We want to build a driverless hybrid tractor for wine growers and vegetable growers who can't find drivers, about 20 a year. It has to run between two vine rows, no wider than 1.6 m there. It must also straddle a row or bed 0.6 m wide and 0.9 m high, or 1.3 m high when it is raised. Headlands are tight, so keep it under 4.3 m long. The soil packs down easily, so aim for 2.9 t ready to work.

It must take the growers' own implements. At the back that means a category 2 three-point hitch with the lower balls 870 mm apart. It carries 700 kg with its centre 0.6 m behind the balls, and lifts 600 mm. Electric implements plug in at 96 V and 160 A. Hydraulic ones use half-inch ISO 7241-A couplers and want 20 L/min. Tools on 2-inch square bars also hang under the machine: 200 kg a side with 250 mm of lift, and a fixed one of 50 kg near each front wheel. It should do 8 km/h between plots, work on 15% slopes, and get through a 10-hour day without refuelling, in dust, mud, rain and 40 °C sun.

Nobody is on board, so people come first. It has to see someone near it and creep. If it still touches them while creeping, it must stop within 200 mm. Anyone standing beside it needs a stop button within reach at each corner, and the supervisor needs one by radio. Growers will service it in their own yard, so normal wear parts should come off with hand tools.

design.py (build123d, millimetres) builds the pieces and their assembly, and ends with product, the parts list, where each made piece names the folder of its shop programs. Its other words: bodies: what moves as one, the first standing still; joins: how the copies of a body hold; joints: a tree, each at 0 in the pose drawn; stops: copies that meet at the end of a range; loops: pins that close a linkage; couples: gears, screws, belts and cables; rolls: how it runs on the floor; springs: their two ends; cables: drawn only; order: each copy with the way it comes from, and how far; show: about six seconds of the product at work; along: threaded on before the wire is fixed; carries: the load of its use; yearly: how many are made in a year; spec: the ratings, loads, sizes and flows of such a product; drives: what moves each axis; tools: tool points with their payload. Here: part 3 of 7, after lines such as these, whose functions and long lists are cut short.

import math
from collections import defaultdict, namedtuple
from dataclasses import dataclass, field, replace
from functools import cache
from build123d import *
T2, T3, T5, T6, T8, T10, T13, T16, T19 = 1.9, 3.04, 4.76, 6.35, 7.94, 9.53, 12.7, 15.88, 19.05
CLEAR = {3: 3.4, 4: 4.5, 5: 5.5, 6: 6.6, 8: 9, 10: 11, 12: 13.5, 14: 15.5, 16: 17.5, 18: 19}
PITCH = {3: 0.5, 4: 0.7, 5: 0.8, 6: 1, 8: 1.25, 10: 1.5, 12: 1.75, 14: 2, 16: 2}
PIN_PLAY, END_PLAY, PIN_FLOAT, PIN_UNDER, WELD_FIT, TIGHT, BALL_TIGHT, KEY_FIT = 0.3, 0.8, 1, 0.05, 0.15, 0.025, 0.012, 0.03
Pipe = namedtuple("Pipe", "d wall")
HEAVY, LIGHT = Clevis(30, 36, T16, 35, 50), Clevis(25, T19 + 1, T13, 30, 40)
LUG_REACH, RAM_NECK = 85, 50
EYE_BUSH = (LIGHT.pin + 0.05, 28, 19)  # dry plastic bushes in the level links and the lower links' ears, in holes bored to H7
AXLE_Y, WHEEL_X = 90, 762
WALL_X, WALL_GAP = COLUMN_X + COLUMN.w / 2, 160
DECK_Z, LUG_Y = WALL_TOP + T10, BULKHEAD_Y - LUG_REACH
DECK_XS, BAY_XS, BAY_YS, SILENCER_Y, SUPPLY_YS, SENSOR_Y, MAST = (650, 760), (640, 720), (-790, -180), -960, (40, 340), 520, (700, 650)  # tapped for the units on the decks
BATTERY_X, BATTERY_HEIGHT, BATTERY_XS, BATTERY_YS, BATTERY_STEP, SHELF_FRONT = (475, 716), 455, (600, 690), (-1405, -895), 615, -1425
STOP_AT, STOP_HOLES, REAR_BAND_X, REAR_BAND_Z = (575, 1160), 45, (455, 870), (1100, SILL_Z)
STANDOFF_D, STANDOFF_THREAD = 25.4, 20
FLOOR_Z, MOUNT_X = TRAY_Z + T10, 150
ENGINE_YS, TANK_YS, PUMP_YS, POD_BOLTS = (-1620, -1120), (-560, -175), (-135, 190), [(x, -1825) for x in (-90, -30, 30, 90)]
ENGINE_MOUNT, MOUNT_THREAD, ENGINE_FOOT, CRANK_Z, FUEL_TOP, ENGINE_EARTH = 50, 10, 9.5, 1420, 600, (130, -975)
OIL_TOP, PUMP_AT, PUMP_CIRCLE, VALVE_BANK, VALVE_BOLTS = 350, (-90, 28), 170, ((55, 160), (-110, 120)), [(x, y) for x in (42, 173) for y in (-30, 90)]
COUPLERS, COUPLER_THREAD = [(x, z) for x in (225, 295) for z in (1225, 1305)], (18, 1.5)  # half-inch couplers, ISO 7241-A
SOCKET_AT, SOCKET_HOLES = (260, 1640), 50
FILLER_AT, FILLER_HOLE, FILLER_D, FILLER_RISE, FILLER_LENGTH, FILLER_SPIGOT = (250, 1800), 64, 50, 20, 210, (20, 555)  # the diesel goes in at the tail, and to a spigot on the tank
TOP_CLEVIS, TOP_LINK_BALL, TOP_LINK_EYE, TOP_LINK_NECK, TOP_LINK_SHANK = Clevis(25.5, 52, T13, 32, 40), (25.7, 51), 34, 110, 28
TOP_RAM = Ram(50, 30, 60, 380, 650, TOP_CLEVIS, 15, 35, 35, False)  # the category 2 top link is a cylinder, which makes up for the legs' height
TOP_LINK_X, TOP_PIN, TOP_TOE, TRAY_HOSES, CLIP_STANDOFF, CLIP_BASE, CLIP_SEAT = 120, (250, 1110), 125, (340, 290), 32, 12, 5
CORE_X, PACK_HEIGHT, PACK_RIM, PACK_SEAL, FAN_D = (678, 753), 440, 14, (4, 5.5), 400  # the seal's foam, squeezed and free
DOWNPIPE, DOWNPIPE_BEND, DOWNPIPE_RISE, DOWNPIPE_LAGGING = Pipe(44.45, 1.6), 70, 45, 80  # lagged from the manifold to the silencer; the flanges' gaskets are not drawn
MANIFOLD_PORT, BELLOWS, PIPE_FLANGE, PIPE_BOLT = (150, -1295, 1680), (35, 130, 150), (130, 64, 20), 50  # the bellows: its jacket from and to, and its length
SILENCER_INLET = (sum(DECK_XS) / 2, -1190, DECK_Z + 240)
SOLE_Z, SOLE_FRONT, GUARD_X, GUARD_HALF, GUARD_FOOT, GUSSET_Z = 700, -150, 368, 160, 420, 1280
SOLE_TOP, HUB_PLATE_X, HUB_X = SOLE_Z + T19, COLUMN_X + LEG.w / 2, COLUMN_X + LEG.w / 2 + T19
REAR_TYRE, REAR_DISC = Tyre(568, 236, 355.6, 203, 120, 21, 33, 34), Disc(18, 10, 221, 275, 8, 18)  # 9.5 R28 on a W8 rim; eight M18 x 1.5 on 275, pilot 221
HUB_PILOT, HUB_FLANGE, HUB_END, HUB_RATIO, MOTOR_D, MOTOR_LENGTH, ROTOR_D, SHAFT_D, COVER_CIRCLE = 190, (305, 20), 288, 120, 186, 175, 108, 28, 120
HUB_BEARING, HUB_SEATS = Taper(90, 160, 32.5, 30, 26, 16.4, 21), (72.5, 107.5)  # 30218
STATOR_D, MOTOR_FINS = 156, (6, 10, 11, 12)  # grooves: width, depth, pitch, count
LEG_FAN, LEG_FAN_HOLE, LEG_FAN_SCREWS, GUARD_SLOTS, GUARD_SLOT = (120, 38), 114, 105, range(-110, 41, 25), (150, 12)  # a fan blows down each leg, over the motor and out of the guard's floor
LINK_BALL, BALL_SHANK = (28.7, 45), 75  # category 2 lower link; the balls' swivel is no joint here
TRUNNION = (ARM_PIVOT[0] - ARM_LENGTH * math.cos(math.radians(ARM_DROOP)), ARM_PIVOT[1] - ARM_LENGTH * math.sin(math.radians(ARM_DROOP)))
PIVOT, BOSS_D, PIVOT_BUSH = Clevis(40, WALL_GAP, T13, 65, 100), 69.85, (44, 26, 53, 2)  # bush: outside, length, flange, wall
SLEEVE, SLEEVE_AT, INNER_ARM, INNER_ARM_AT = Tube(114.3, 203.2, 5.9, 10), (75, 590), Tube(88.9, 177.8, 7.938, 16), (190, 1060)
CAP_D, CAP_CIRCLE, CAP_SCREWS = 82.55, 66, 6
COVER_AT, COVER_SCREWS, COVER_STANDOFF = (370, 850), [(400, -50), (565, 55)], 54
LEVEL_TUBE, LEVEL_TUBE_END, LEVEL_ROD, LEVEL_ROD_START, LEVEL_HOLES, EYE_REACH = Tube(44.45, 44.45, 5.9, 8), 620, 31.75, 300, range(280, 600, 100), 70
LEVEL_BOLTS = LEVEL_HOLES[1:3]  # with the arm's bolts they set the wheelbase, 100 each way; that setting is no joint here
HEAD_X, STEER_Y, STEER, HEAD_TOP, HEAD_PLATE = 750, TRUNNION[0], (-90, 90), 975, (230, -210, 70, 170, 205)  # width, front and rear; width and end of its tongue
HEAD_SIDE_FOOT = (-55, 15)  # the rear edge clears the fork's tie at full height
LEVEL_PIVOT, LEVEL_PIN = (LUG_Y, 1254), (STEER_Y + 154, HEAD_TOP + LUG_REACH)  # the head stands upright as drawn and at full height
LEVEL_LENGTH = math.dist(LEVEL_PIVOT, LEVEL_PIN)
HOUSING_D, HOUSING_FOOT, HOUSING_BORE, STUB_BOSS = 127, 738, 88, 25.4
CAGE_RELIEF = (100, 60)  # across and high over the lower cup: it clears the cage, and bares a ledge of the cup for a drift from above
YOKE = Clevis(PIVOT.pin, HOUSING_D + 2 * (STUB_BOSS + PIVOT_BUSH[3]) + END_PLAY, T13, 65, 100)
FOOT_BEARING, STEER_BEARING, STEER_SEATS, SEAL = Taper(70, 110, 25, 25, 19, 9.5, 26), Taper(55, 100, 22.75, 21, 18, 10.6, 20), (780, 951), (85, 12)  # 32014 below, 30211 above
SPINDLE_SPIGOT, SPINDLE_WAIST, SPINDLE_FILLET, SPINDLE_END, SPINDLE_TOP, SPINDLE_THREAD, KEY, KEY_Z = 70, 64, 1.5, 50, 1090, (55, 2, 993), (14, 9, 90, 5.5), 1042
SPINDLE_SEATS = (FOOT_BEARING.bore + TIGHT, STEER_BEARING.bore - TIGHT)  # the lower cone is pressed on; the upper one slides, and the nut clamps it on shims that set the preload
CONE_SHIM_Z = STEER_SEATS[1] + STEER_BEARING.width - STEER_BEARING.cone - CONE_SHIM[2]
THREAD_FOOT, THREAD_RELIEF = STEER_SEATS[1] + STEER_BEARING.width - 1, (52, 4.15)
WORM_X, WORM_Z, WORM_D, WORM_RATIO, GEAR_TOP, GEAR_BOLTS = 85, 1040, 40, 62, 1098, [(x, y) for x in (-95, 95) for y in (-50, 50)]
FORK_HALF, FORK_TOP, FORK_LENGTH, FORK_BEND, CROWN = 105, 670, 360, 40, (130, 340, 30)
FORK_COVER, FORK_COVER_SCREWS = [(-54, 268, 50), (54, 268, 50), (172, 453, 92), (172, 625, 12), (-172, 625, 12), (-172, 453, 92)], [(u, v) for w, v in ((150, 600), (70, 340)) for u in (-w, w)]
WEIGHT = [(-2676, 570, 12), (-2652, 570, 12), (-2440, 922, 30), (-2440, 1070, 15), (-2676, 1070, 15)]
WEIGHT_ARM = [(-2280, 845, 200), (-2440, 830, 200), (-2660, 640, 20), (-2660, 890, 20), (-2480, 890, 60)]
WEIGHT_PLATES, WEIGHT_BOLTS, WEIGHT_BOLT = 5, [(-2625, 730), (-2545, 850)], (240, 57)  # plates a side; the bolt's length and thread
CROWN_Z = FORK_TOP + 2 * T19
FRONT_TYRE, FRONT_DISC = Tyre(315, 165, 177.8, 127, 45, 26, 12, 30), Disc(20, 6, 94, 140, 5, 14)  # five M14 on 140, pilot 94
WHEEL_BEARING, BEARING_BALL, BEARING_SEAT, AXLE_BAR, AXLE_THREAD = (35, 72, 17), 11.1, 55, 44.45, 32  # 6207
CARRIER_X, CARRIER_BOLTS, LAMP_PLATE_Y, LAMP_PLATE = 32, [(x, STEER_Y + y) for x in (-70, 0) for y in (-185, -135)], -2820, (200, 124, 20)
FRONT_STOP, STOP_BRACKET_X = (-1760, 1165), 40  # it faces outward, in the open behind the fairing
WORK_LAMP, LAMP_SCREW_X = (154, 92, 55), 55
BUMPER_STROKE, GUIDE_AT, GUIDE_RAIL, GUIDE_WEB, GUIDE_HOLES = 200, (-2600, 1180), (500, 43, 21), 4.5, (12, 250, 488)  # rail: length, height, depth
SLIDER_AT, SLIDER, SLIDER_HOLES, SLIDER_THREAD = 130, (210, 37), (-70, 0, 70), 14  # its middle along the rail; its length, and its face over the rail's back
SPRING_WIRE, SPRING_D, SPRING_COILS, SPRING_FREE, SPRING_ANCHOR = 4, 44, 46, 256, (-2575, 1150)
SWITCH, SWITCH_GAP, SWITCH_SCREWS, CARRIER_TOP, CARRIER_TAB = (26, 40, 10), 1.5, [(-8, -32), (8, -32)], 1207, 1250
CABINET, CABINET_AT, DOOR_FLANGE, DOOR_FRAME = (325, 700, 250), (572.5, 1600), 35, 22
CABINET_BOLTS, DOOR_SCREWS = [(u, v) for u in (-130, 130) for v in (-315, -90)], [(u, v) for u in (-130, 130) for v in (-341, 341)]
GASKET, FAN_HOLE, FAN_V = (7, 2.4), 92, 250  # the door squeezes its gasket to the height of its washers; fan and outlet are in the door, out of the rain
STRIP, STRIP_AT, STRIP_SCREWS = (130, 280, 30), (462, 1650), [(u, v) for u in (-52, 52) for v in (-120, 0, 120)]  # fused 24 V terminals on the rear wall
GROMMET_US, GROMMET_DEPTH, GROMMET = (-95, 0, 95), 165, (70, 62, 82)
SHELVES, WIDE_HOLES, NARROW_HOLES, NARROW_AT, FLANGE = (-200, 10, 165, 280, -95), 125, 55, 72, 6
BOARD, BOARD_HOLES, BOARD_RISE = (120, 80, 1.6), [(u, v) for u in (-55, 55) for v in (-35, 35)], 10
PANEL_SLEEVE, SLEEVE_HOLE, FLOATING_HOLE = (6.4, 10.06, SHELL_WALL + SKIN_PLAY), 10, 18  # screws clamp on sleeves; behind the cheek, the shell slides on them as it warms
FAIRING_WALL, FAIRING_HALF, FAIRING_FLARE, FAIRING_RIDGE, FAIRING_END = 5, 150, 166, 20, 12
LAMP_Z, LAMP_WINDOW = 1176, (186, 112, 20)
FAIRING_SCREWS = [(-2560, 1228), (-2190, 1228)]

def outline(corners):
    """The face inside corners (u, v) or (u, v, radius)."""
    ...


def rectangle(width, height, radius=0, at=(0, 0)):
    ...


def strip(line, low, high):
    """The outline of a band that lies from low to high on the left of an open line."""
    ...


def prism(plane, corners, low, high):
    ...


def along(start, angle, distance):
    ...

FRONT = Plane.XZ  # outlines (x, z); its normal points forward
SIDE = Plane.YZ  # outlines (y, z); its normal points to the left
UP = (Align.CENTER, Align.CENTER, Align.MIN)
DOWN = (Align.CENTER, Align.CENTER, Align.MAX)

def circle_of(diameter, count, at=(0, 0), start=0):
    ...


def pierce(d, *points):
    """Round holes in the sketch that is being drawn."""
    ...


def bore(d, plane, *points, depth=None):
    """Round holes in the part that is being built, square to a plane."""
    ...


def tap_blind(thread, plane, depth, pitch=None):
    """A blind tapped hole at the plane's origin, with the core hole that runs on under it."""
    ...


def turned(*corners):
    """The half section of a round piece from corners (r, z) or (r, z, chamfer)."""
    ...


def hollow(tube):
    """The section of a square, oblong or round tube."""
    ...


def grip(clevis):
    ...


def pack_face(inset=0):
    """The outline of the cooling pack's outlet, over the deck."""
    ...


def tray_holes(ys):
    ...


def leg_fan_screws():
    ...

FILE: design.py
def make_trunnion_pin():
    r, length = (YOKE.pin - PIN_UNDER) / 2, 38
    with BuildPart() as pin:
        revolve(turned((0, -length), (r, -length, 1.5), (r, 0), (CAP_D / 2, 0), (CAP_D / 2, T13, 2), (0, T13)), Axis.Z)
        bore(CLEAR[5], Plane.XY, *circle_of(CAP_CIRCLE, CAP_SCREWS))
    return pin.part


def make_arm_cover(side):
    face, middle = SLEEVE.w / 2 + COVER_STANDOFF, sum(COVER_AT) / 2
    line = [(10, 125, 0), (face - 40, 125, 3), (face, 85, 3), (face, -110, 3), (face - 30, -140, 0)]
    with BuildPart() as cover:
        extrude(outline(strip(line, 0, T2)), COVER_AT[1] - middle, both=True)
        bore(CLEAR[8], Plane((face, 0, 0), (0, 0, 1), (-1, 0, 0)), *((side * (s - middle), n) for s, n in COVER_SCREWS), depth=5)
    return cover.part


def make_level_eye():
    with BuildPart() as end:
        with BuildSketch():
            add(outline([(-LIGHT.radius, -LIGHT.radius, 29), (25, -LIGHT.radius, 40), (EYE_REACH, -22, 0), (EYE_REACH, 22, 0), (25, LIGHT.radius, 40), (-LIGHT.radius, LIGHT.radius, 29)]))
            pierce(EYE_BUSH[1], (0, 0))
        extrude(amount=T19 / 2, both=True)
    return end.part


def make_level_tube():
    with BuildPart() as tube:
        extrude(hollow(LEVEL_TUBE), LEVEL_TUBE_END - EYE_REACH)
        bore(CLEAR[10], SIDE, *((0, s - EYE_REACH) for s in LEVEL_HOLES))
    return tube.part


def make_level_rod():
    with BuildPart() as rod:
        Cylinder(LEVEL_ROD / 2, LEVEL_LENGTH - EYE_REACH - LEVEL_ROD_START, align=UP)
        bore(CLEAR[10], SIDE, *((0, s - LEVEL_ROD_START) for s in LEVEL_BOLTS))
    return rod.part


# ---- Steering heads, forks and front hubs
def make_steering_housing():
    r, waist, (low, high) = HOUSING_D / 2, HOUSING_BORE / 2, STEER_SEATS
    lower, upper = ((bearing.outer - TIGHT) / 2 for bearing in (FOOT_BEARING, STEER_BEARING))
    relief, roof = CAGE_RELIEF[0] / 2, low + CAGE_RELIEF[1]
    with BuildPart() as housing:
        revolve(turned((lower, HOUSING_FOOT, 1), (r, HOUSING_FOOT, 2), (r, HEAD_TOP), (upper, HEAD_TOP, 1), (upper, high), (waist, high), (waist, roof), (relief, roof), (relief, low), (lower, low)), Axis.Z)
    return housing.part


def make_head_side():
    top, foot = HEAD_TOP - T13, HOUSING_FOOT + 7
    with BuildPart() as side:
        with BuildSketch():
            add(outline([*((STEER_Y + y, foot, 40) for y in HEAD_SIDE_FOOT), (STEER_Y + HEAD_PLATE[4] - 8, top, 0), (STEER_Y + HEAD_PLATE[1] + 30, top, 0)]))
            pierce(BOSS_D + WELD_FIT, TRUNNION)
        extrude(amount=T13 / 2, both=True)
    return side.part

def make_head_top():
    width, front, rear, tongue, end = HEAD_PLATE
    side = [(width / 2, STEER_Y + front, 20), (width / 2, STEER_Y + rear, 6), (tongue / 2, STEER_Y + rear, 6), (tongue / 2, STEER_Y + end, 15)]
    with BuildPart() as top:
        with BuildSketch():
            add(outline([*side, *((-x, y, r) for x, y, r in side[::-1])]))
            pierce(HOUSING_D + WELD_FIT, (0, STEER_Y))
            pierce(CLEAR[12], *((x, STEER_Y + y) for x, y in GEAR_BOLTS))
            pierce(10, *CARRIER_BOLTS)
        extrude(amount=T13 / 2, both=True)
    return top.part


def make_weight_arm():
    housing, top = STEER_Y - HOUSING_D / 2, HEAD_TOP - T13
    with BuildPart() as arm:
        with BuildSketch():
            add(outline([(housing, top, 0), (housing, STEER_SEATS[0] + 10, 0), *WEIGHT_ARM, (-2410, top, 60)][::-1]))
            pierce(CLEAR[16], *WEIGHT_BOLTS)
        extrude(amount=T19 / 2, both=True)
    return arm.part


def make_front_weight():
    with BuildPart() as weight:
        with BuildSketch():
            add(outline(WEIGHT))
            pierce(CLEAR[16], *WEIGHT_BOLTS)
        extrude(amount=T19 / 2, both=True)
    return weight.part


def key_room(width, length, low, high):
    """A round-ended slot on the spindle's +x side."""
    return prism(SIDE, rectangle(width, length, width / 2, (0, KEY_Z)), low, high)


def make_spindle():
    spigot, collar, waist, end, (lower, upper) = SPINDLE_SPIGOT / 2, SEAL[0] / 2, SPINDLE_WAIST / 2, SPINDLE_END / 2 - 0.01, (d / 2 for d in SPINDLE_SEATS)
    shoulder, thread, thread_top, (width, _, length, depth) = STEER_SEATS[0] - FOOT_BEARING.width, SPINDLE_THREAD[0] / 2, SPINDLE_THREAD[2], KEY
    neck, relief, low = THREAD_RELIEF[0] / 2, THREAD_FOOT - THREAD_RELIEF[1], STEER_SEATS[0]
    with BuildPart() as spindle:
        revolve(turned((0, CROWN_Z - T19), (spigot, CROWN_Z - T19, 2), (spigot, CROWN_Z), (collar, CROWN_Z), (collar, shoulder, 1), (lower, shoulder), (lower, low), (lower - 1, low + 1), (waist, low + 12),
                       (waist, CONE_SHIM_Z, 0.5), (upper, CONE_SHIM_Z), (upper, relief), (neck, relief), (neck, THREAD_FOOT), (thread, THREAD_FOOT), (thread, thread_top, 1.5), (end, thread_top),
                       (end, SPINDLE_TOP, 1), (0, SPINDLE_TOP)), Axis.Z)
        fillet(spindle.edges().filter_by(GeomType.CIRCLE).filter_by_position(Axis.Z, shoulder - 0.1, shoulder + 0.1).sort_by(SortBy.RADIUS)[0], SPINDLE_FILLET)
        add(key_room(width - KEY_FIT, length, SPINDLE_END / 2 - depth, SPINDLE_END), mode=Mode.SUBTRACT)
    return spindle.part


def make_fork_leg():
    half, axle = FORK_LENGTH / 2, FRONT_TYRE.radius
    with BuildPart() as leg:
        add(prism(FRONT, strip([(0.25, FORK_TOP, 0), (FORK_HALF, FORK_TOP, FORK_BEND), (FORK_HALF, axle - 70, 0)], 0, T19), -half, half))
        add(prism(SIDE, [(-60, axle - 55, 55), (60, axle - 55, 55), (half, 450, 100), (half, 700, 0), (-half, 700, 0), (-half, 450, 100)], -10, 150), mode=Mode.INTERSECT)
        bore(CLEAR[16], SIDE, (0, axle))
        bore(6, SIDE, *FORK_COVER_SCREWS)
    return leg.part


def make_fork_cover():
    with BuildPart() as cover:
        with BuildSketch():
            add(outline(FORK_COVER))
            pierce(CLEAR[6], *FORK_COVER_SCREWS)
            pierce(40, (0, FRONT_TYRE.radius))  # round the axle's bolt
        extrude(amount=T2 / 2, both=True)
    return cover.part


def make_fork_crown():
    with BuildPart() as crown:
        with BuildSketch():
            RectangleRounded(*CROWN)
            pierce(SPINDLE_SPIGOT + WELD_FIT, (0, 0))
        extrude(amount=T19 / 2, both=True)
    return crown.part


def make_front_hub():
    seat, half, pilot, face = (WHEEL_BEARING[1] - BALL_TIGHT) / 2, BEARING_SEAT + WHEEL_BEARING[2] + 2, FRONT_DISC.pilot / 2 - 0.1, FRONT_DISC.face
    with BuildPart() as hub:
        revolve(turned((seat, -half, 1), (pilot, -half, 1), (pilot, face - 20), (84, face - 16), (84, face), (pilot, face), (pilot, half, 1), (seat, half, 1), (seat, BEARING_SEAT), (seat - 4, BEARING_SEAT),
                       (seat - 4, -BEARING_SEAT), (seat, -BEARING_SEAT)), Axis.Z)
        bore(FRONT_DISC.thread, Plane.XY, *circle_of(FRONT_DISC.circle, FRONT_DISC.bolts))
    return hub.part


def make_front_axle():
    r, bar, half = (WHEEL_BEARING[0] + BALL_TIGHT) / 2, AXLE_BAR / 2, FORK_HALF - 0.1
    with BuildPart() as axle:
        revolve(turned((0, -half), (r, -half, 1), (r, -BEARING_SEAT), (bar, -BEARING_SEAT), (bar, BEARING_SEAT), (r, BEARING_SEAT), (r, half, 1), (0, half)), Axis.Z)
        for way in (-1, 1):
            tap_blind(16, Plane((0, 0, way * half), z_dir=(0, 0, way)), AXLE_THREAD)
    return axle.part


def make_axle_spacer():
    inner, outer, length = WHEEL_BEARING[0] / 2 + 0.1, AXLE_BAR / 2, FORK_HALF - BEARING_SEAT - WHEEL_BEARING[2]
    with BuildPart() as spacer:
        revolve(turned((inner, 0, 0.5), (outer, 0, 0.5), (outer, length, 0.5), (inner, length, 0.5)), Axis.Z)
    return spacer.part


def make_carrier_foot():
    with BuildPart() as foot:
        with BuildSketch():
            add(outline(rectangle(132, 90, 10, (-26, STEER_Y - 160))))
            pierce(CLEAR[10], *CARRIER_BOLTS)
        extrude(amount=T10 / 2, both=True)
    return foot.part


FRONT_BAR, REAR_BAR = FAIRING_SCREWS
SWITCH_AT, CARRIER_FACE = (REAR_BAR[0] - STANDOFF_D / 2 - SWITCH_GAP, REAR_BAR[1]), CARRIER_X + T8 / 2
FAIRING_BAR_X = FAIRING_HALF - PANEL_SLEEVE[2]
FAIRING_BAR_LENGTH, SPRING_LENGTH = 2 * FAIRING_BAR_X - T2, math.dist(REAR_BAR, SPRING_ANCHOR) - STANDOFF_D


def make_carrier_plate():
    """The fairing's two bars meet the edges of its tab at the ends of the stroke."""
    foot, (front, guide_z), tail = HEAD_TOP + T10, GUIDE_AT, GUIDE_AT[0] + GUIDE_RAIL[0] + 10
    tab_front, tab_rear = FRONT_BAR[0] + BUMPER_STROKE + STANDOFF_D / 2, REAR_BAR[0] - STANDOFF_D / 2
    with BuildPart() as plate:
        with BuildSketch():
            add(outline([(STEER_Y - 200, foot, 0), (STEER_Y - 120, foot, 0), (STEER_Y - 110, 1125, 20), (tail, 1150, 8), (tail, CARRIER_TOP, 8), (tab_rear, CARRIER_TOP, 4), (tab_rear, CARRIER_TAB, 6),
                         (tab_front, CARRIER_TAB, 6), (tab_front, CARRIER_TOP, 4), (front - 5, CARRIER_TOP, 8), (front - 5, 1122, 20), (STEER_Y - 250, 1095, 60)]))
            pierce(8, *((front + s, guide_z) for s in GUIDE_HOLES))
            pierce(STANDOFF_D + WELD_FIT, SPRING_ANCHOR)
            with Locations(Location(SWITCH_AT, -90)):
                pierce(4, *SWITCH_SCREWS)
        extrude(amount=T8 / 2, both=True)
    return plate.part


def make_spring_bar():
    with BuildPart() as bar:
        Cylinder(STANDOFF_D / 2, 2 * CARRIER_FACE, align=UP)
    return bar.part


def slider_holes():
    return [(GUIDE_AT[0] + SLIDER_AT + s, GUIDE_AT[1]) for s in SLIDER_HOLES]


def make_bumper_cheek():
    low, tail = GUIDE_AT[1] - 30, REAR_BAR[0] + 24
    with BuildPart() as cheek:
        with BuildSketch():
            add(outline([(LAMP_PLATE_Y, LAMP_Z - 40, 0), (slider_holes()[-1][0] + 40, low, 60), (tail, REAR_BAR[1] - 24, 15), (tail, REAR_BAR[1] + 24, 15), (FRONT_BAR[0] - 40, FRONT_BAR[1] + 24, 60),
                         (LAMP_PLATE_Y, LAMP_Z + 40, 0)]))
            pierce(STANDOFF_D + WELD_FIT, *FAIRING_SCREWS)
            pierce(CLEAR[8], *slider_holes())
        extrude(amount=T5 / 2, both=True)
    return cheek.part


def make_stop_bracket():
    (y, z), heel = FRONT_STOP, STEER_Y + HEAD_PLATE[4] - 10
    with BuildPart() as bracket:
        with BuildSketch():
            add(outline([(heel - 85, HEAD_TOP, 0), (heel, HEAD_TOP, 0), (heel, 1080, 30), (y - 40, z - 40, 30), (y + 10, z - 40, 30), (y + 60, z - 12, 12), (y + 60, z + 35, 12), (heel - 35, z + 35, 30), (heel - 85, 1090, 60)]))
            pierce(40, LEVEL_PIN)  # for the spanner on the pin's bolt
            pierce(6, *((y + way * STOP_HOLES, z) for way in (-1, 1)))
            pierce(14, FRONT_STOP)
        extrude(amount=T10 / 2, both=True)
    return bracket.part


def make_fairing_bar():
    with BuildPart() as bar:
        Cylinder(STANDOFF_D / 2, FAIRING_BAR_LENGTH, align=UP)
        tap_blind(6, Plane.XY, STANDOFF_THREAD)
        tap_blind(6, Plane.XY.offset(FAIRING_BAR_LENGTH), STANDOFF_THREAD)
    return bar.part


def make_bumper_spring():
    # Wound from galvanised wire. It pulls with 100 N, and 270 N at full stroke; its hooks, which go round both bars, are not drawn
    with BuildPart() as spring:
        extrude(hollow(Pipe(SPRING_D, SPRING_WIRE)), SPRING_LENGTH)
    return spring.part


def make_lamp_plate():
    with BuildPart() as plate:
        with BuildSketch():
            RectangleRounded(*LAMP_PLATE)
            pierce(CLEAR[6], (-LAMP_SCREW_X, 0), (LAMP_SCREW_X, 0))
            pierce(16, (0, 0))
        extrude(amount=T5 / 2, both=True)
    return plate.part


# ---- Cabinets
def shelf_holes(shelf, middle=0, half=WIDE_HOLES):
    return [(middle + way * half, SHELVES[shelf]) for way in (-1, 1)]


def make_cabinet_back():
    with BuildPart() as back:
        with BuildSketch():
            Rectangle(*CABINET[:2])
            pierce(CLEAR[10], *CABINET_BOLTS)
            pierce(6, *shelf_holes(0), *shelf_holes(1), *shelf_holes(2, -NARROW_AT, NARROW_HOLES), *shelf_holes(2, NARROW_AT, NARROW_HOLES), *shelf_holes(3), *shelf_holes(4, 0, NARROW_HOLES))
            pierce(3, *((u, SHELVES[3] + v) for u, v in BOARD_HOLES))
        extrude(amount=T6 / 2, both=True)
    return back.part


def make_cabinet_side(rear=0):
    """An end wall with the floor or the top. The rear one, which is screwed to the terminal strip, has the floor on the left (1) and the top on the right (-1)."""
    u, v, depth = CABINET[0] / 2, CABINET[1] / 2, CABINET[2] - T6
    with BuildPart() as side:
        extrude(outline(strip([(-u, v - T2, 0), (-u, -v, 5), (u, -v, 0)], 0, T2)), depth, dir=(0, 0, 1))
        bore(GROMMET[0], FRONT.offset(v), *((at, GROMMET_DEPTH) for at in GROMMET_US), depth=5)
        if rear:
            bore(CLEAR[6], SIDE.offset(T2 - u), *((rear * (STRIP_AT[1] + up - CABINET_AT[1]), WALL_X - T6 - STRIP_AT[0] + across) for across, up in STRIP_SCREWS), depth=5)
    return side.part


def make_door_frame():
    with BuildPart() as frame:
        with BuildSketch():
            Rectangle(*CABINET[:2])
            RectangleRounded(CABINET[0] - 2 * DOOR_FRAME, CABINET[1] - 2 * DOOR_FRAME, 10, mode=Mode.SUBTRACT)
            pierce(6, *DOOR_SCREWS)
        extrude(amount=T6 / 2, both=True)
    return frame.part


def make_cabinet_door():
    u = CABINET[0] / 2 + 2.5
    with BuildPart() as door:
        add(prism(FRONT, strip([(-u, -DOOR_FLANGE, 0), (-u, 0, 2), (u, 0, 2), (u, -DOOR_FLANGE, 0)], 0, T2), -CABINET[1] / 2, CABINET[1] / 2))
        bore(CLEAR[6], Plane.XY, *DOOR_SCREWS)
        for way in (-1, 1):
            add(prism(Plane.XY, rectangle(FAN_HOLE, FAN_HOLE, 3, (0, way * FAN_V)), -1, 5), mode=Mode.SUBTRACT)
    return door.part


def make_output_board():
    with BuildPart() as board:
        with BuildSketch():
            RectangleRounded(*BOARD[:2], 3)
            pierce(3.2, *BOARD_HOLES)
        extrude(amount=BOARD[2])
    return board.part


# ---- Standard parts
HEXAGONS = {4: (7, 2.8, 3.2), 6: (10, 4, 5.2), 8: (13, 5.3, 6.8), 10: (16, 6.4, 8.4), 12: (18, 7.5, 10.8), 14: (21, 8.8, 12.8), 16: (24, 10, 14.8), 18: (27, 11.5, 15.8)}  # across flats, head, nut
KEYS = {3: 2.5, 4: 3, 5: 4, 6: 5, 8: 6, 10: 8, 12: 10}
CAP_HEADS, BUTTON_HEADS = {3: 5.5, 4: 7, 6: 10, 12: 18}, {4: (7.6, 2.2), 5: (9.5, 2.75), 6: (10.5, 3.3), 8: (14, 4.4)}


def hexagon(across, low, high):
    return prism(Plane.XY, circle_of(across / math.cos(math.pi / 6), 6), low, high)


@cache
def make_hex_bolt(d, length):
    across, head, _ = HEXAGONS[d]
    with BuildPart() as bolt:
        revolve(turned((0, -length), (d / 2, -length, 0.6), (d / 2, 0), (0, 0)), Axis.Z)
        add(hexagon(across, 0, head))
    return bolt.part


@cache
def make_cap_screw(d, length):
    with BuildPart() as screw:
        revolve(turned((0, -length), (d / 2, -length, 0.4), (d / 2, 0), (CAP_HEADS[d] / 2, 0), (CAP_HEADS[d] / 2, d, d / 10), (0, d)), Axis.Z)
        add(hexagon(KEYS[d], 0.45 * d, d), mode=Mode.SUBTRACT)
    return screw.part


@cache
def make_button_screw(d, length):
    across, head = BUTTON_HEADS[d]
    with BuildPart() as screw:
        revolve(FRONT * outline([(0, -length), (d / 2, -length), (d / 2, 0), (across / 2, 0), (across / 2 - 0.5, 0.8 * head, 0.6 * head), (0.4 * d, head), (0, head)]), Axis.Z)
        add(hexagon(KEYS[d - 1 if d < 8 else 6], 0.35 * head, head), mode=Mode.SUBTRACT)
    return screw.part


@cache
def make_lock_nut(d):
    across, _, height = HEXAGONS[d]
    with BuildPart() as nut:
        add(hexagon(across, 0, height))
        Cylinder(0.45 * across, height + max(0.3 * d, 1.8), align=UP)
        Hole(d / 2)
    return nut.part


def make_clinch_stud():
    with BuildPart() as stud:
        revolve(turned((0, 0), (2, 0), (2, 16, 0.5), (0, 16)), Axis.Z)
    return stud.part


def make_board_standoff():
    across, undercut = 5.5, 1.5 * PITCH[3]
    with BuildPart() as standoff:
        Cylinder(0.59 * across, BOARD_RISE, align=UP)
        chamfer(standoff.edges().filter_by(GeomType.CIRCLE), 0.08 * across)
        with BuildSketch():
            RegularPolygon(across / 2, 6, major_radius=False, rotation=30)
        extrude(amount=BOARD_RISE, mode=Mode.INTERSECT)
        with Locations((0, 0, BOARD_RISE)):
            Cylinder(1.5, 6, align=DOWN, mode=Mode.SUBTRACT)
        Cylinder(1.5 - 0.65 * PITCH[3], undercut, align=DOWN)
        with Locations((0, 0, -undercut)):
            Cylinder(1.5, 6 - undercut, align=DOWN)
        chamfer(standoff.edges().group_by(Axis.Z)[0], 0.6 * PITCH[3])
    return standoff.part


def make_flanged_bush(inside, outside, length, flange, wall):
    with BuildPart() as bush:
        revolve(turned((inside / 2, wall - length), (outside / 2, wall - length, 0.6), (outside / 2, 0), (flange / 2, 0), (flange / 2, wall), (inside / 2, wall, 1)), Axis.Z)
    return bush.part


def make_key():
    width, height, length, _ = KEY
    with BuildPart() as key:
        with BuildSketch():
            SlotOverall(length, width)
        extrude(amount=height)
        chamfer(key.faces().sort_by(Axis.Z)[0].edges() + key.faces().sort_by(Axis.Z)[-1].edges(), 0.5)
    return key.part


def make_spindle_nut():
    with BuildPart() as nut:
        revolve(turned((SPINDLE_THREAD[0] / 2, 0), (37.5, 0, 3), (37.5, 11), (34, 11), (34, 17, 1.5), (SPINDLE_THREAD[0] / 2, 17)), Axis.Z)
        with PolarLocations(37.5, 4):
            Box(6, 7, 22, mode=Mode.SUBTRACT)
    return nut.part


def make_shaft_seal():
    r, outer, width = SEAL[0] / 2, FOOT_BEARING.outer / 2, SEAL[1]
    with BuildPart() as seal:
        revolve(turned((r + 2, 0), (outer, 0, 0.7), (outer, width, 0.7), (outer - 2.8, width), (outer - 2.8, 2.8), (r + 3, 2.8), (r + 3.5, 9.5), (r + 2.3, 9.5), (r, 7.2), (r + 2, 2.8)), Axis.Z)
    return seal.part


def make_ring(inside, outside, width):
    edge = min(0.5, width / 8)
    with BuildPart() as ring:
        revolve(turned((inside / 2, 0, edge), (outside / 2, 0, edge), (outside / 2, width, edge), (inside / 2, width, edge)), Axis.Z)
    return ring.part


def make_wheel_bearing_inner_ring():
    inside, outside, width = WHEEL_BEARING
    with BuildPart() as ring:
        add(make_ring(inside, 47, width))
        with PolarLocations((inside + outside) / 4, 9):
            with Locations(Location((0, 0, width / 2), (0, 90, 0))):
                Sphere(BEARING_BALL / 2)
    return ring.part


def make_wheel_bearing_outer_ring():
    inside, outside, width = WHEEL_BEARING
    track = BEARING_BALL + 0.08
    with BuildPart() as ring:
        add(make_ring(47.1, outside, width))
        revolve(FRONT * outline(rectangle(track + 10, track, track / 2 - 0.5, ((inside + outside) / 4 - 5, width / 2))), Axis.Z, mode=Mode.SUBTRACT)  # between its two seals
    return ring.part


# A taper roller bearing lies with the back of its cup on z = 0.
def raceway(bearing, z):
    return bearing.outer / 2 - 0.55 * bearing.roller - (bearing.cup / 2 - z) * math.tan(math.radians(15))


@cache
def make_bearing_cup(bearing):
    with BuildPart() as cup:
        revolve(turned((raceway(bearing, 0), 0), (bearing.outer / 2, 0, 1), (bearing.outer / 2, bearing.cup), (raceway(bearing, bearing.cup), bearing.cup)), Axis.Z)
    return cup.part


@cache
def make_bearing_cone(bearing):
    low, middle, lean = bearing.width - bearing.cone, bearing.width / 2, math.cos(math.radians(15))
    track = [(raceway(bearing, z) - 0.9 * bearing.roller / lean, z) for z in (low, bearing.width - 3)]
    with BuildPart() as cone:
        revolve(turned((bearing.bore / 2, low), *track, (track[1][0] + 3, track[1][1]), (track[1][0] + 3, bearing.width), (bearing.bore / 2, bearing.width, 2)), Axis.Z)
        with PolarLocations(raceway(bearing, middle) - (bearing.roller / 2 + 0.04) / lean, bearing.rollers):
            with Locations(Location((0, 0, middle), (0, 15, 0))):
                Cylinder(bearing.roller / 2, 0.6 * bearing.cone)
    return cone.part


# ---- Cylinders: the base pin lies along y at the origin, the rod points to +x and is drawn closed
def ram_length(ram):
    return RAM_NECK + ram.base + ram.piston + ram.stroke + ram.gland


def ram_eye(ram, at, way, fork=False):
    clevis = ram.clevis
    r, half = clevis.pin, (grip(clevis) if fork else clevis.gap - 1) / 2
    neck = RAM_NECK + 12 * fork
    end = prism(FRONT, rectangle(neck + r, 2 * r, at=(at + way * (neck - r) / 2, 0)), -half, half)
    end = end.fillet(r - 1, end.edges().filter_by(Axis.Y).group_by(Axis.X)[0 if way > 0 else -1])
    end -= Pos(at, 0, 0) * Solid.make_cylinder(clevis.pin / 2 + 0.05, 2 * half, FRONT.offset(-half))
    return end - prism(FRONT, rectangle(2 * RAM_NECK, 3 * r, at=(at, 0)), -clevis.gap / 2, clevis.gap / 2) if fork else end


@cache
def make_ram_barrel(ram):
    front, floor, r = ram_length(ram), RAM_NECK + ram.base, ram.tube / 2
    with BuildPart() as barrel:
        with BuildSketch():
            add(outline([(RAM_NECK, 0), (RAM_NECK, r - 2), (RAM_NECK + 2, r), (front - 2, r), (front, r - 2), (front, ram.rod / 2 + 0.05), (front - ram.gland, ram.rod / 2 + 0.05),
                         (front - ram.gland, ram.bore / 2), (floor, ram.bore / 2), (floor, 0)]))
        revolve(axis=Axis.X)
        add(ram_eye(ram, 0, 1))
        add(prism(FRONT, [(RAM_NECK + 10, r - 3), (RAM_NECK + 75, r - 3), (RAM_NECK + 75, r + 22), (RAM_NECK + 10, r + 22)], -22, 22))  # load-holding valve
        add(prism(FRONT, [(RAM_NECK + 75, r - 2), (front - ram.gland + 10, r - 2), (front - ram.gland + 10, r + 5), (RAM_NECK + 75, r + 5)], -4, 4))  # line to the rod's side
    return barrel.part


@cache
def make_ram_rod(ram):
    floor, neck = RAM_NECK + ram.base, ram.closed - RAM_NECK - 12 * ram.fork
    with BuildPart() as rod:
        with BuildSketch():
            add(outline([(floor, 0), (floor, ram.bore / 2 - 0.05), (floor + ram.piston, ram.bore / 2 - 0.05), (floor + ram.piston, ram.rod / 2), (neck, ram.rod / 2), (neck, 0)]))
        revolve(axis=Axis.X)
        add(ram_eye(ram, ram.closed, -1, ram.fork))
    return rod.part


# ---- Wheels; z runs outward from the tyre's middle. Their valves are not drawn
@cache
def make_tyre(tyre):
    half, bead, crown, seat = tyre.width / 2, tyre.bead / 2, tyre.radius - tyre.lug_h, tyre.seat
    def casing(by, smooth):
        side = [(seat - by, bead - by, 0), (seat + 24, bead - by, 0), ((seat + crown) / 2, half + 6 - by, tyre.bulge * smooth), (crown - 12 - by, half - 12 - by, 35 * smooth), (crown - by, half / 4, 0)]
        return FRONT * outline([*((r, -z, k) for r, z, k in side), *side[::-1]])
    shoulder = [(crown - 45, half - 2), (tyre.radius - 16, half - 2), (tyre.radius - 9, half - 9), (tyre.radius + 1, half / 3)]
    envelope = prism(FRONT, [*((r, -z) for r, z in shoulder), *shoulder[::-1]], -half, half) & Solid.make_cylinder(tyre.radius, tyre.width, Plane((0, 0, -half), (-1, 0, 0), (0, 0, 1)))
    bars = [[(-0.45 * half, -12 * way, 0), (0.15 * half, 0.45 * half * way, 0), (0.5 * half, (half + 10) * way, 0)] for way in (1, -1)]
    lugs = [(envelope & prism(SIDE, strip(bar, -tyre.lug_w / 2, tyre.lug_w / 2), 0, tyre.radius + 1)).solid() for bar in bars]
    with BuildPart() as rubber:
        revolve(casing(0, True), Axis.Z)
        add([Rot(0, 0, 180 * k / tyre.lugs) * lugs[k % 2] for k in range(2 * tyre.lugs)])
        revolve(casing(14, False), Axis.Z, mode=Mode.SUBTRACT)
    return rubber.part


@cache
def make_rim(tyre, disc):
    seat, bead, pilot, face, outer = tyre.seat, tyre.bead / 2, disc.pilot / 2, disc.face, disc.circle / 2 + 28
    side = [(seat + 20, bead), (seat, bead), (seat, bead - 28), (seat - 24, bead - 42)]
    with BuildPart() as rim:
        revolve(FRONT * outline(strip([*((r, z, 0) for r, z in side), *((r, -z, 0) for r, z in side[::-1])], -5, 0)), Axis.Z)
        revolve(FRONT * outline([(pilot, face), (outer, face), (seat - 26, 0), (seat - 26, disc.thick), (outer + 2, face + disc.thick), (pilot, face + disc.thick)]), Axis.Z)
        bore(CLEAR[disc.thread], Plane.XY, *circle_of(disc.circle, disc.bolts, start=22.5 * (disc.bolts == 8)))
    return rim.part


# ---- Wheel drive; z runs outward from the hub plate. Its gear teeth are not drawn
HUB_FACE, HUB_TAIL = WHEEL_X + REAR_DISC.face - HUB_X, GUARD_X - HUB_X


def make_hub_spindle():
    flange, thick, seat, (inner, outer) = HUB_FLANGE[0] / 2, HUB_FLANGE[1], HUB_BEARING.bore / 2, HUB_SEATS
    shoulder, nut, hole = inner - HUB_BEARING.width, outer + HUB_BEARING.width, SHAFT_D / 2 + 2
    with BuildPart() as spindle:
        revolve(turned((hole, -25), (HUB_PILOT / 2, -25, 1), (HUB_PILOT / 2, 0), (flange, 0), (flange, thick, 2), (60, thick), (60, shoulder), (seat, shoulder), (seat, nut), (55, nut), (55, nut + 25),
                       (86, nut + 25), (86, HUB_END - 18), (hole, HUB_END - 18)), Axis.Z)
        bore(CLEAR[12], Plane.XY, *circle_of(REAR_DISC.circle, REAR_DISC.bolts, start=22.5))
    return spindle.part


def make_hub_drum():
    r, seat, (inner, outer), mouth = REAR_DISC.pilot / 2 - 0.1, HUB_BEARING.outer / 2, HUB_SEATS, HUB_FLANGE[1] + 4
    with BuildPart() as drum:
        revolve(turned((seat, mouth), (r, mouth, 3), (r, HUB_FACE - 20), (158, HUB_FACE - 20, 2), (158, HUB_FACE), (r, HUB_FACE), (r, HUB_END, 3), (0, HUB_END), (0, HUB_END - 12), (92, HUB_END - 12),
                       (92, outer + 45), (seat, outer + 45), (seat, outer), (seat - 12, outer), (seat - 12, inner), (seat, inner)), Axis.Z)
        bore(REAR_DISC.thread, Plane.XY, *circle_of(REAR_DISC.circle, REAR_DISC.bolts, start=22.5))
    return drum.part


def make_hub_cap():
    with BuildPart() as cap:
        revolve(turned((0, HUB_END), (60, HUB_END), (60, HUB_END + 10, 4), (0, HUB_END + 10)), Axis.Z)
    return cap.part


def make_wheel_motor_housing():
    r, bore_r, shaft, (width, depth, pitch, count) = MOTOR_D / 2, STATOR_D / 2, SHAFT_D / 2 + 0.03, MOTOR_FINS
    with BuildPart() as housing:
        revolve(turned((shaft, -MOTOR_LENGTH), (r, -MOTOR_LENGTH, 4), (r, -25), (shaft, -25), (shaft, -40), (bore_r, -40), (bore_r, 15 - MOTOR_LENGTH), (shaft, 15 - MOTOR_LENGTH)), Axis.Z)
        with BuildSketch(FRONT):
            with Locations((r, -(MOTOR_LENGTH + 25) / 2)):
                with GridLocations(0, pitch, 1, count):
                    Rectangle(2 * depth, width)
        revolve(axis=Axis.Z, mode=Mode.SUBTRACT)
    return housing.part


def make_wheel_motor_stator():
    r, gap, low, high = STATOR_D / 2, ROTOR_D / 2 + 0.8, 20 - MOTOR_LENGTH, -45
    with BuildPart() as stator:
        revolve(turned((gap + 4, low, 4), (r - 8, low, 4), (r - 8, low + 15), (r, low + 15), (r, high - 15), (r - 8, high - 15), (r - 8, high, 4), (gap + 4, high, 4), (gap + 4, high - 15), (gap, high - 15),
                       (gap, low + 15), (gap + 4, low + 15)), Axis.Z)
    return stator.part


def make_wheel_motor_rotor():
    shaft, r, disc = SHAFT_D / 2, ROTOR_D / 2, -MOTOR_LENGTH - 0.3
    with BuildPart() as rotor:
        revolve(turned((0, HUB_TAIL + 6), (shaft, HUB_TAIL + 6), (shaft, disc - 10), (66, disc - 10), (66, disc), (shaft, disc), (shaft, 35 - MOTOR_LENGTH), (r, 35 - MOTOR_LENGTH), (r, -60), (shaft, -60),
                       (shaft, HUB_END - 13), (0, HUB_END - 13)), Axis.Z)
    return rotor.part


def make_wheel_brake():
    with BuildPart() as brake:
        revolve(turned((29, HUB_TAIL), (82.5, HUB_TAIL, 2), (82.5, -MOTOR_LENGTH), (69, -MOTOR_LENGTH), (69, -MOTOR_LENGTH - 10.6), (29, -MOTOR_LENGTH - 10.6)), Axis.Z)
        bore(6, Plane.XY.offset(HUB_TAIL), *circle_of(COVER_CIRCLE, 3), depth=16)
    return brake.part


def make_wheel_encoder():
    with BuildPart() as encoder:
        revolve(turned((0, HUB_TAIL + 2), (29, HUB_TAIL + 2), (29, HUB_TAIL + 28), (SHAFT_D / 2 + 0.5, HUB_TAIL + 28), (SHAFT_D / 2 + 0.5, HUB_TAIL + 5), (0, HUB_TAIL + 5)), Axis.Z)
    return encoder.part


def make_leg_fan():
    # Its blades are not drawn
    size, depth = LEG_FAN
    with BuildPart() as fan:
        with BuildSketch():
            RectangleRounded(size, size, 6)
            pierce(LEG_FAN_HOLE, (0, 0))
            pierce(CLEAR[4], *leg_fan_screws())
            Circle(25)
            with PolarLocations(40, 4):
                Rectangle(38, 3)
        extrude(amount=depth)
        with BuildSketch(Plane.XY.offset(depth)):  # finger guard
            for r in (50, 42, 34):
                Circle(r)
                Circle(r - 2, mode=Mode.SUBTRACT)
        extrude(amount=-2)
    return fan.part


# ---- Steering drive, about the steering axis. Its teeth are not drawn
WHEEL_R, WHEEL_HUB_R, WHEEL_RIM_R, NUT_ROOM, CASE_SPIGOT = WORM_X - WORM_D / 2 - 0.5, 38, 50, (82, SPINDLE_THREAD[2] + 2), 3


def along_y(corners, at=(WORM_X, 0, WORM_Z)):
    """A round body that lies along y; its stations run forward."""
    return Solid.revolve(turned(*corners), 360, Axis.Z).moved(Location(at, (90, 0, 0)))


def make_steering_case():
    foot, spigot, hub, (nut, nut_top) = HEAD_TOP - CASE_SPIGOT, STEER_BEARING.outer / 2 - 0.05, WHEEL_HUB_R + 0.03, NUT_ROOM
    with BuildPart() as case:
        with BuildSketch(Plane.XY.offset(HEAD_TOP)):
            RectangleRounded(220, 150, 15)
        extrude(amount=20)
        revolve(turned((0, foot), (spigot, foot, 1), (spigot, HEAD_TOP), (84, HEAD_TOP), (84, GEAR_TOP, 6), (0, GEAR_TOP)), Axis.Z)
        add(along_y([(0, -95), (33, -95, 4), (33, 100), (0, 100)]))
        revolve(turned((0, foot), (nut / 2, foot), (nut / 2, nut_top), (hub, nut_top), (hub, WORM_Z - 18), (WHEEL_R + 2, WORM_Z - 18), (WHEEL_R + 2, WORM_Z + 18), (hub, WORM_Z + 18),
                       (hub, GEAR_TOP - 6), (0, GEAR_TOP - 6)), Axis.Z, mode=Mode.SUBTRACT)
        add(along_y([(0, -85), (WORM_D / 2 + 0.03, -85), (WORM_D / 2 + 0.03, 100), (0, 100)]), mode=Mode.SUBTRACT)
        bore(12, Plane.XY.offset(HEAD_TOP), *GEAR_BOLTS, depth=17)
    return case.part


def make_steering_hub():
    """The gearbox's hollow steel shaft, which takes the key; the bronze rim is cast onto it."""
    hole, foot, top, (width, height, _, depth) = SPINDLE_END / 2, NUT_ROOM[1], GEAR_TOP - 7, KEY
    with BuildPart() as hub:
        revolve(turned((hole, foot, 1), (WHEEL_HUB_R, foot), (WHEEL_HUB_R, WORM_Z - 17.8), (WHEEL_RIM_R, WORM_Z - 17.8), (WHEEL_RIM_R, WORM_Z + 17.8), (WHEEL_HUB_R, WORM_Z + 17.8),
                       (WHEEL_HUB_R, top), (hole, top)), Axis.Z)
        add(prism(Plane.XY, rectangle(hole - depth + height + 0.3, width, at=((hole - depth + height + 0.3) / 2, 0)), HEAD_TOP, GEAR_TOP), mode=Mode.SUBTRACT)
    return hub.part


def make_steering_wheel():
    with BuildPart() as wheel:
        revolve(turned((WHEEL_RIM_R, WORM_Z - 17.8), (WHEEL_R, WORM_Z - 17.8), (WHEEL_R, WORM_Z + 17.8), (WHEEL_RIM_R, WORM_Z + 17.8)), Axis.Z)
    return wheel.part


def make_steering_worm():
    with BuildPart() as worm:
        add(along_y([(0, -84.8), (WORM_D / 2, -84.8), (WORM_D / 2, 99.8), (9, 99.8), (9, 180), (22, 180), (22, 290), (9, 290), (9, 320), (0, 320)]))
    return worm.part


def make_steering_motor():
    with BuildPart() as motor:
        add(along_y([(9.03, 100), (38, 100, 2), (38, 165), (42.5, 165), (42.5, 310), (39, 310), (39, 365, 4), (0, 365), (0, 321), (9.03, 321), (9.03, 292), (23, 292), (23, 178), (9.03, 178)]))
    return motor.part


def make_steering_encoder():
    with BuildPart() as encoder:
        revolve(turned((0, GEAR_TOP), (29, GEAR_TOP), (29, GEAR_TOP + 42, 3), (0, GEAR_TOP + 42)), Axis.Z)
    return encoder.part


# ---- Hitch
def ball_eye(ball, outer):
    """A ball in its eye, about the origin, bored along z."""
    d, width = ball
    rim = Solid.revolve(turned((d / 2, -width / 2), (d / 2 + 5, -width / 2), (outer - 11, -T13), (outer, -T13, 3), (outer, T13, 3), (outer - 11, T13), (d / 2 + 5, width / 2), (d / 2, width / 2)), 360, Axis.Z)
    return rim


def make_link_ball():
    with BuildPart() as ball:
        add(ball_eye(LINK_BALL, 38))
        add(prism(Plane.XY, [(-BALL_SHANK, -25), (-24, -25), (-24, 25), (-BALL_SHANK, 25)], -T13 + 3, T13 - 3))
    return ball.part


def make_top_link():
    ram, r, shank, floor = TOP_RAM, TOP_RAM.tube / 2, TOP_LINK_SHANK / 2, TOP_LINK_NECK + TOP_RAM.base
    gland = floor + ram.piston + ram.stroke
    with BuildPart() as barrel:
        with BuildSketch():
            add(outline([(24, 0), (24, shank), (TOP_LINK_NECK - 10, shank), (TOP_LINK_NECK, r), (gland + ram.gland, r), (gland + ram.gland, ram.rod / 2 + 0.05), (gland, ram.rod / 2 + 0.05),
                         (gland, ram.bore / 2), (floor, ram.bore / 2), (floor, 0)]))
        revolve(axis=Axis.X)
        add(ball_eye(TOP_LINK_BALL, TOP_LINK_EYE))
        add(prism(Plane.XY, rectangle(65, 25, at=(TOP_LINK_NECK + 42, -r - 9.5)), -22, 22))  # load-holding valve
    return barrel.part


def make_top_link_rod():
    ram, floor = TOP_RAM, TOP_LINK_NECK + TOP_RAM.base
    with BuildPart() as rod:
        with BuildSketch():
            add(outline([(floor, 0), (floor, ram.bore / 2 - 0.05), (floor + ram.piston, ram.bore / 2 - 0.05), (floor + ram.piston, ram.rod / 2), (ram.closed - 24, ram.rod / 2), (ram.closed - 24, 0)]))
        revolve(axis=Axis.X)
        with Locations((ram.closed, 0)):
            add(ball_eye(TOP_LINK_BALL, TOP_LINK_EYE))
    return rod.part

def make_top_link_clip():
    r, middle = TOP_RAM.tube / 2, CLIP_BASE + TOP_RAM.tube / 2
    with BuildPart() as clip:
        with BuildSketch(FRONT):
            add(outline([(-16, 0, 0), (16, 0, 0), (r + 11, middle - 12, 20), (r + 11, middle + 28, 4), (-r - 11, middle + 28, 4), (-r - 11, middle - 12, 20)]))
            pierce(2 * r - 0.6, (0, middle))
            add(outline([(-r + 4, middle), (r - 4, middle), (r - 4, middle + 19), (r + 3, middle + 29), (-r - 3, middle + 29), (-r + 4, middle + 19)]), mode=Mode.SUBTRACT)
        extrude(amount=16, both=True)
        bore(CLEAR[8], Plane.XY, (0, 0))
        with Locations((0, 0, CLIP_SEAT)):
            Cylinder(8, middle, align=UP, mode=Mode.SUBTRACT)
    return clip.part


def make_coupler():
    with BuildPart() as coupler:
        revolve(turned((0, -T13 - 12), (COUPLER_THREAD[0] / 2, -T13 - 12, 1), (COUPLER_THREAD[0] / 2, 0), (14, 0), (14, 26), (19, 26, 2), (19, 62, 2), (10.3, 62), (10.3, 30), (0, 30)), Axis.Z)
        add(hexagon(32, 0, 14))
        Hole(5)
    return coupler.part


def filler_axis():
    """The neck leans up from its flange, whose y is up."""
    return Location((0, 0, 0), (-FILLER_RISE, 0, 0))


def make_filler_neck():
    r = FILLER_D / 2
    with BuildPart() as neck:
        with BuildSketch():
            RectangleRounded(2 * SOCKET_HOLES + 24, 84, 20)
            pierce(CLEAR[6], (-SOCKET_HOLES, 0), (SOCKET_HOLES, 0))
        extrude(amount=FLANGE)
        with Locations(filler_axis() * Pos(0, 0, -45)):
            Cylinder(r, FILLER_LENGTH + 45, align=UP)
            Cylinder(r - 2, FILLER_LENGTH + 45, align=UP, mode=Mode.SUBTRACT)
    return neck.part


def make_filler_cap():
    r = FILLER_D / 2
    with BuildPart() as cap:
        revolve(turned((0, 0), (r, 0), (r, -12), (38, -12, 2), (38, 22, 5), (0, 22)), Axis.Z)
    return cap.part


# ---- Power units, each on z = 0 of its deck, but the engine and generator at their height in the machine
def block(x, y, z, radius=8):
    """A box between limits, with its upright edges rounded."""
    return prism(Plane.XY, [(x[0], y[0], radius), (x[1], y[0], radius), (x[1], y[1], radius), (x[0], y[1], radius)], *z)


def feet(points, thread=8):
    """The flange under a unit, with its bolt holes."""
    xs, ys = zip(*points)
    flange = block((min(xs) - 2 * thread, max(xs) + 2 * thread), (min(ys) - 1.8 * thread, max(ys) + 1.8 * thread), (0, FLANGE), thread)
    return flange - [Solid.make_cylinder(CLEAR[thread] / 2, FLANGE, Plane((*point, 0))) for point in points]


def deck_holes(*ys):
    return [(x, y) for x in DECK_XS for y in ys]


def bay_holes(*ys):
    return [(x, y) for x in BAY_XS for y in ys]


def pipe_bolts():
    return [(-PIPE_BOLT, 0), (PIPE_BOLT, 0)]


def inlet_plane():
    """The silencer's inlet, over the deck; its bolts lie square to the rising pipe."""
    x, y, z = SILENCER_INLET
    u, w = along((0, 0), DOWNPIPE_RISE + 90, 1)
    return Plane((x, y, z - DECK_Z), (u, 0, w), (0, -1, 0))


def port_plane():
    """The manifold's outlet, on the engine."""
    return Plane(MANIFOLD_PORT, (0, 1, 0), (1, 0, 0))


def pipe_port(plane):
    """A gas port and its two tapped holes, in the part that is being built."""
    bore(DOWNPIPE.d - 2 * DOWNPIPE.wall, plane, (0, 0), depth=30)
    bore(8, plane, *pipe_bolts(), depth=16)


def make_engine_mount():
    with BuildPart() as mount:
        Cylinder(25, ENGINE_MOUNT, align=UP)
        for z in (0, ENGINE_MOUNT):
            bore(10, Plane.XY.offset(z), (0, 0), depth=MOUNT_THREAD)
    return mount.part


def make_engine():
    foot, rear = FLOOR_Z + ENGINE_MOUNT, -1040
    with BuildPart() as engine:
        add(prism(FRONT, [(-85, 1225, 15), (85, 1225, 15), (100, 1340, 0), (125, 1360, 10), (125, 1470, 40), (85, 1540, 40), (85, 1730, 6), (-85, 1730, 6), (-85, 1540, 40), (-125, 1470, 40), (-125, 1360, 10),
                          (-100, 1340, 0)], -rear, 1440))  # sump, crankcase and head
        add(prism(FRONT, rectangle(120, 130, 25, (0, 1730)), 1060, 1420))  # rocker cover
        add(along_y([(0, 1440), (150, 1440), (178, 1475), (178, 1500), (0, 1500)], (0, 0, CRANK_Z)))  # SAE 5 flywheel housing
        add(along_y([(0, 1090), (28, 1090, 8), (28, 1400, 8), (0, 1400)], (108, 0, 1680)))  # exhaust manifold
        add(prism(port_plane(), rectangle(*PIPE_FLANGE), -40, 0))
        pipe_port(port_plane())
        add(along_y([(0, 1080), (62, 1080, 10), (62, 1380, 10), (0, 1380)], (-128, 0, 1760)))  # air filter
        add(along_y([(0, 1270), (42, 1270, 6), (42, 1445), (0, 1445)], (150, 0, 1450)))  # starter
        add(along_y([(0, 1000), (60, 1000), (60, 1025), (25, 1025), (25, 1045), (0, 1045)], (0, 0, CRANK_Z + 30)))  # belt pulley, above the crank
        add(block((-165, -80), (-1300, -1130), (1520, 1640)))  # injection pump
        for way in (-1, 1):
            add(prism(FRONT, [(way * x, z) for x, z in ((80, foot), (180, foot), (180, foot + ENGINE_FOOT), (125, foot + ENGINE_FOOT), (110, 1355), (80, 1355))][::way], -ENGINE_YS[1] - 35, 35 - ENGINE_YS[1]))
        bore(CLEAR[10], Plane.XY.offset(foot), *tray_holes(ENGINE_YS[1:]), depth=12)
    return engine.part


def make_generator():
    foot = FLOOR_Z + ENGINE_MOUNT
    with BuildPart() as generator:
        ribs = [(r, y + step) for y in range(1530, 1680, 30) for r, step in ((125, 0), (138, 0), (138, 12), (125, 12))]
        add(along_y([(0, 1500), (178, 1500), (178, 1515), (125, 1515), *ribs, (125, 1710, 12), (0, 1710)], (0, 0, CRANK_Z)))
        add(prism(FRONT, [(-180, foot), (180, foot), (180, foot + ENGINE_FOOT), (115, foot + ENGINE_FOOT), (90, 1345), (-90, 1345), (-115, foot + ENGINE_FOOT), (-180, foot + ENGINE_FOOT)], -ENGINE_YS[0] - 35, 35 - ENGINE_YS[0]))
        add(block((-100, 100), (-1690, -1540), (CRANK_Z + 100, CRANK_Z + 210)))  # rectifier
        bore(CLEAR[10], Plane.XY.offset(foot), *tray_holes(ENGINE_YS[:1]), depth=12)
    return generator.part


def make_fuel_tank():
    with BuildPart() as tank:
        add(block((-195, 195), (TANK_YS[0] + 20, TANK_YS[1] - 20), (FLANGE, FUEL_TOP), 45))
        fillet(tank.edges().group_by(Axis.Z)[-1], 30)
        add(feet(tray_holes(TANK_YS)))
        add(along_y([(0, 0), (FILLER_D / 2, 0), (FILLER_D / 2, 60), (0, 60)], (FILLER_SPIGOT[0], TANK_YS[1] + 10, FILLER_SPIGOT[1])))  # spigot for the filler hose
    return tank.part


def make_oil_tank():
    with BuildPart() as tank:
        add(block((-195, 195), (PUMP_YS[0] + 20, PUMP_YS[1] - 20), (FLANGE, OIL_TOP), 15))
        add(feet(tray_holes(PUMP_YS)))
        bore(101, Plane.XY.offset(OIL_TOP), PUMP_AT, depth=320)  # the pump's well in the oil
        bore(8, Plane.XY.offset(OIL_TOP), *circle_of(PUMP_CIRCLE, 4, PUMP_AT, 45), *VALVE_BOLTS, depth=14)
    return tank.part


def make_oil_pump():
    with BuildPart() as pump:
        revolve(turned((0, -310), (15, -310), (15, -130), (50, -130, 4), (50, 0), (100, 0), (100, FLANGE), (66, FLANGE), (66, 290, 12), (0, 290)), Axis.Z)
        with Locations((0, 0, 160)):
            with PolarLocations(72, 16, 11.25):
                Box(24, 5, 200)
        bore(CLEAR[8], Plane.XY, *circle_of(PUMP_CIRCLE, 4, start=45))
    return pump.part


def make_valve_bank():
    xs, ys = VALVE_BANK
    with BuildPart() as bank:
        add(block(xs, ys, (0, 110), 3))
        add(feet(VALVE_BOLTS))
        with Locations((sum(xs) / 2, sum(ys) / 2, 110)):
            with GridLocations(60, 38, 2, 6):
                Cylinder(17, 60, align=UP)  # solenoids
    return bank.part


def battery_holes():
    return [(x, y) for x in BATTERY_XS for y in BATTERY_YS]


def make_battery():
    (inner, outer), ends = BATTERY_X, (BATTERY_YS[0] + 20, BATTERY_YS[1] - 20)
    with BuildPart() as battery:
        add(block((inner + 3, outer - 3), (ends[0] + 3, ends[1] - 3), (0, BATTERY_HEIGHT - 15), 10))
        add(block(BATTERY_X, ends, (BATTERY_HEIGHT - 15, BATTERY_HEIGHT), 13))  # lid
        add(feet(battery_holes()))
    return battery.part


def make_radiator():
    (inner, outer), front, rear, r = CORE_X, BAY_YS[0] + 20, BAY_YS[1] - 20, FAN_D / 2
    fan = [(0, inner), (r, inner), (r, inner - 65), (r - 8, inner - 65), (r - 8, inner - 20), (60, inner - 20), (60, inner - 100, 8), (0, inner - 100)]
    with BuildPart() as radiator:
        add(feet(bay_holes(*BAY_YS)))
        add(prism(SIDE, pack_face(), inner, outer))  # radiator and oil cooler side by side; their passages are not drawn
        with Locations((outer, (front + rear) / 2, (PACK_HEIGHT + FLANGE) / 2)):
            with GridLocations(0, 40, 1, 13):
                Box(8, 28, PACK_HEIGHT - 4 * PACK_RIM, mode=Mode.SUBTRACT)
        add(Solid.revolve(turned(*fan), 360, Axis.Z).moved(Location((0, (front + rear) / 2, 225), (0, 90, 0))))
    return radiator.part


def make_radiator_seal():
    with BuildPart() as seal:
        with BuildSketch(SIDE.offset(CORE_X[1])):
            add(outline(pack_face()))
            add(outline(pack_face(PACK_RIM)), mode=Mode.SUBTRACT)
        extrude(amount=PACK_SEAL[1])
    return seal.part


def make_pipe_flange():
    with BuildPart() as flange:
        with BuildSketch():
            RectangleRounded(*PIPE_FLANGE)
            pierce(DOWNPIPE.d + WELD_FIT, (0, 0))
            pierce(CLEAR[8], *pipe_bolts())
        extrude(amount=T8 / 2, both=True)
    return flange.part


def make_bellows():
    r, jacket, (start, end, length) = DOWNPIPE.d / 2, DOWNPIPE_LAGGING / 2, BELLOWS
    with BuildPart() as bellows:
        revolve(turned((r - DOWNPIPE.wall, 0), (r, 0), (r, start), (jacket, start, 6), (jacket, end, 6), (r, end), (r, length), (r - DOWNPIPE.wall, length)), Axis.Z)
    return bellows.part
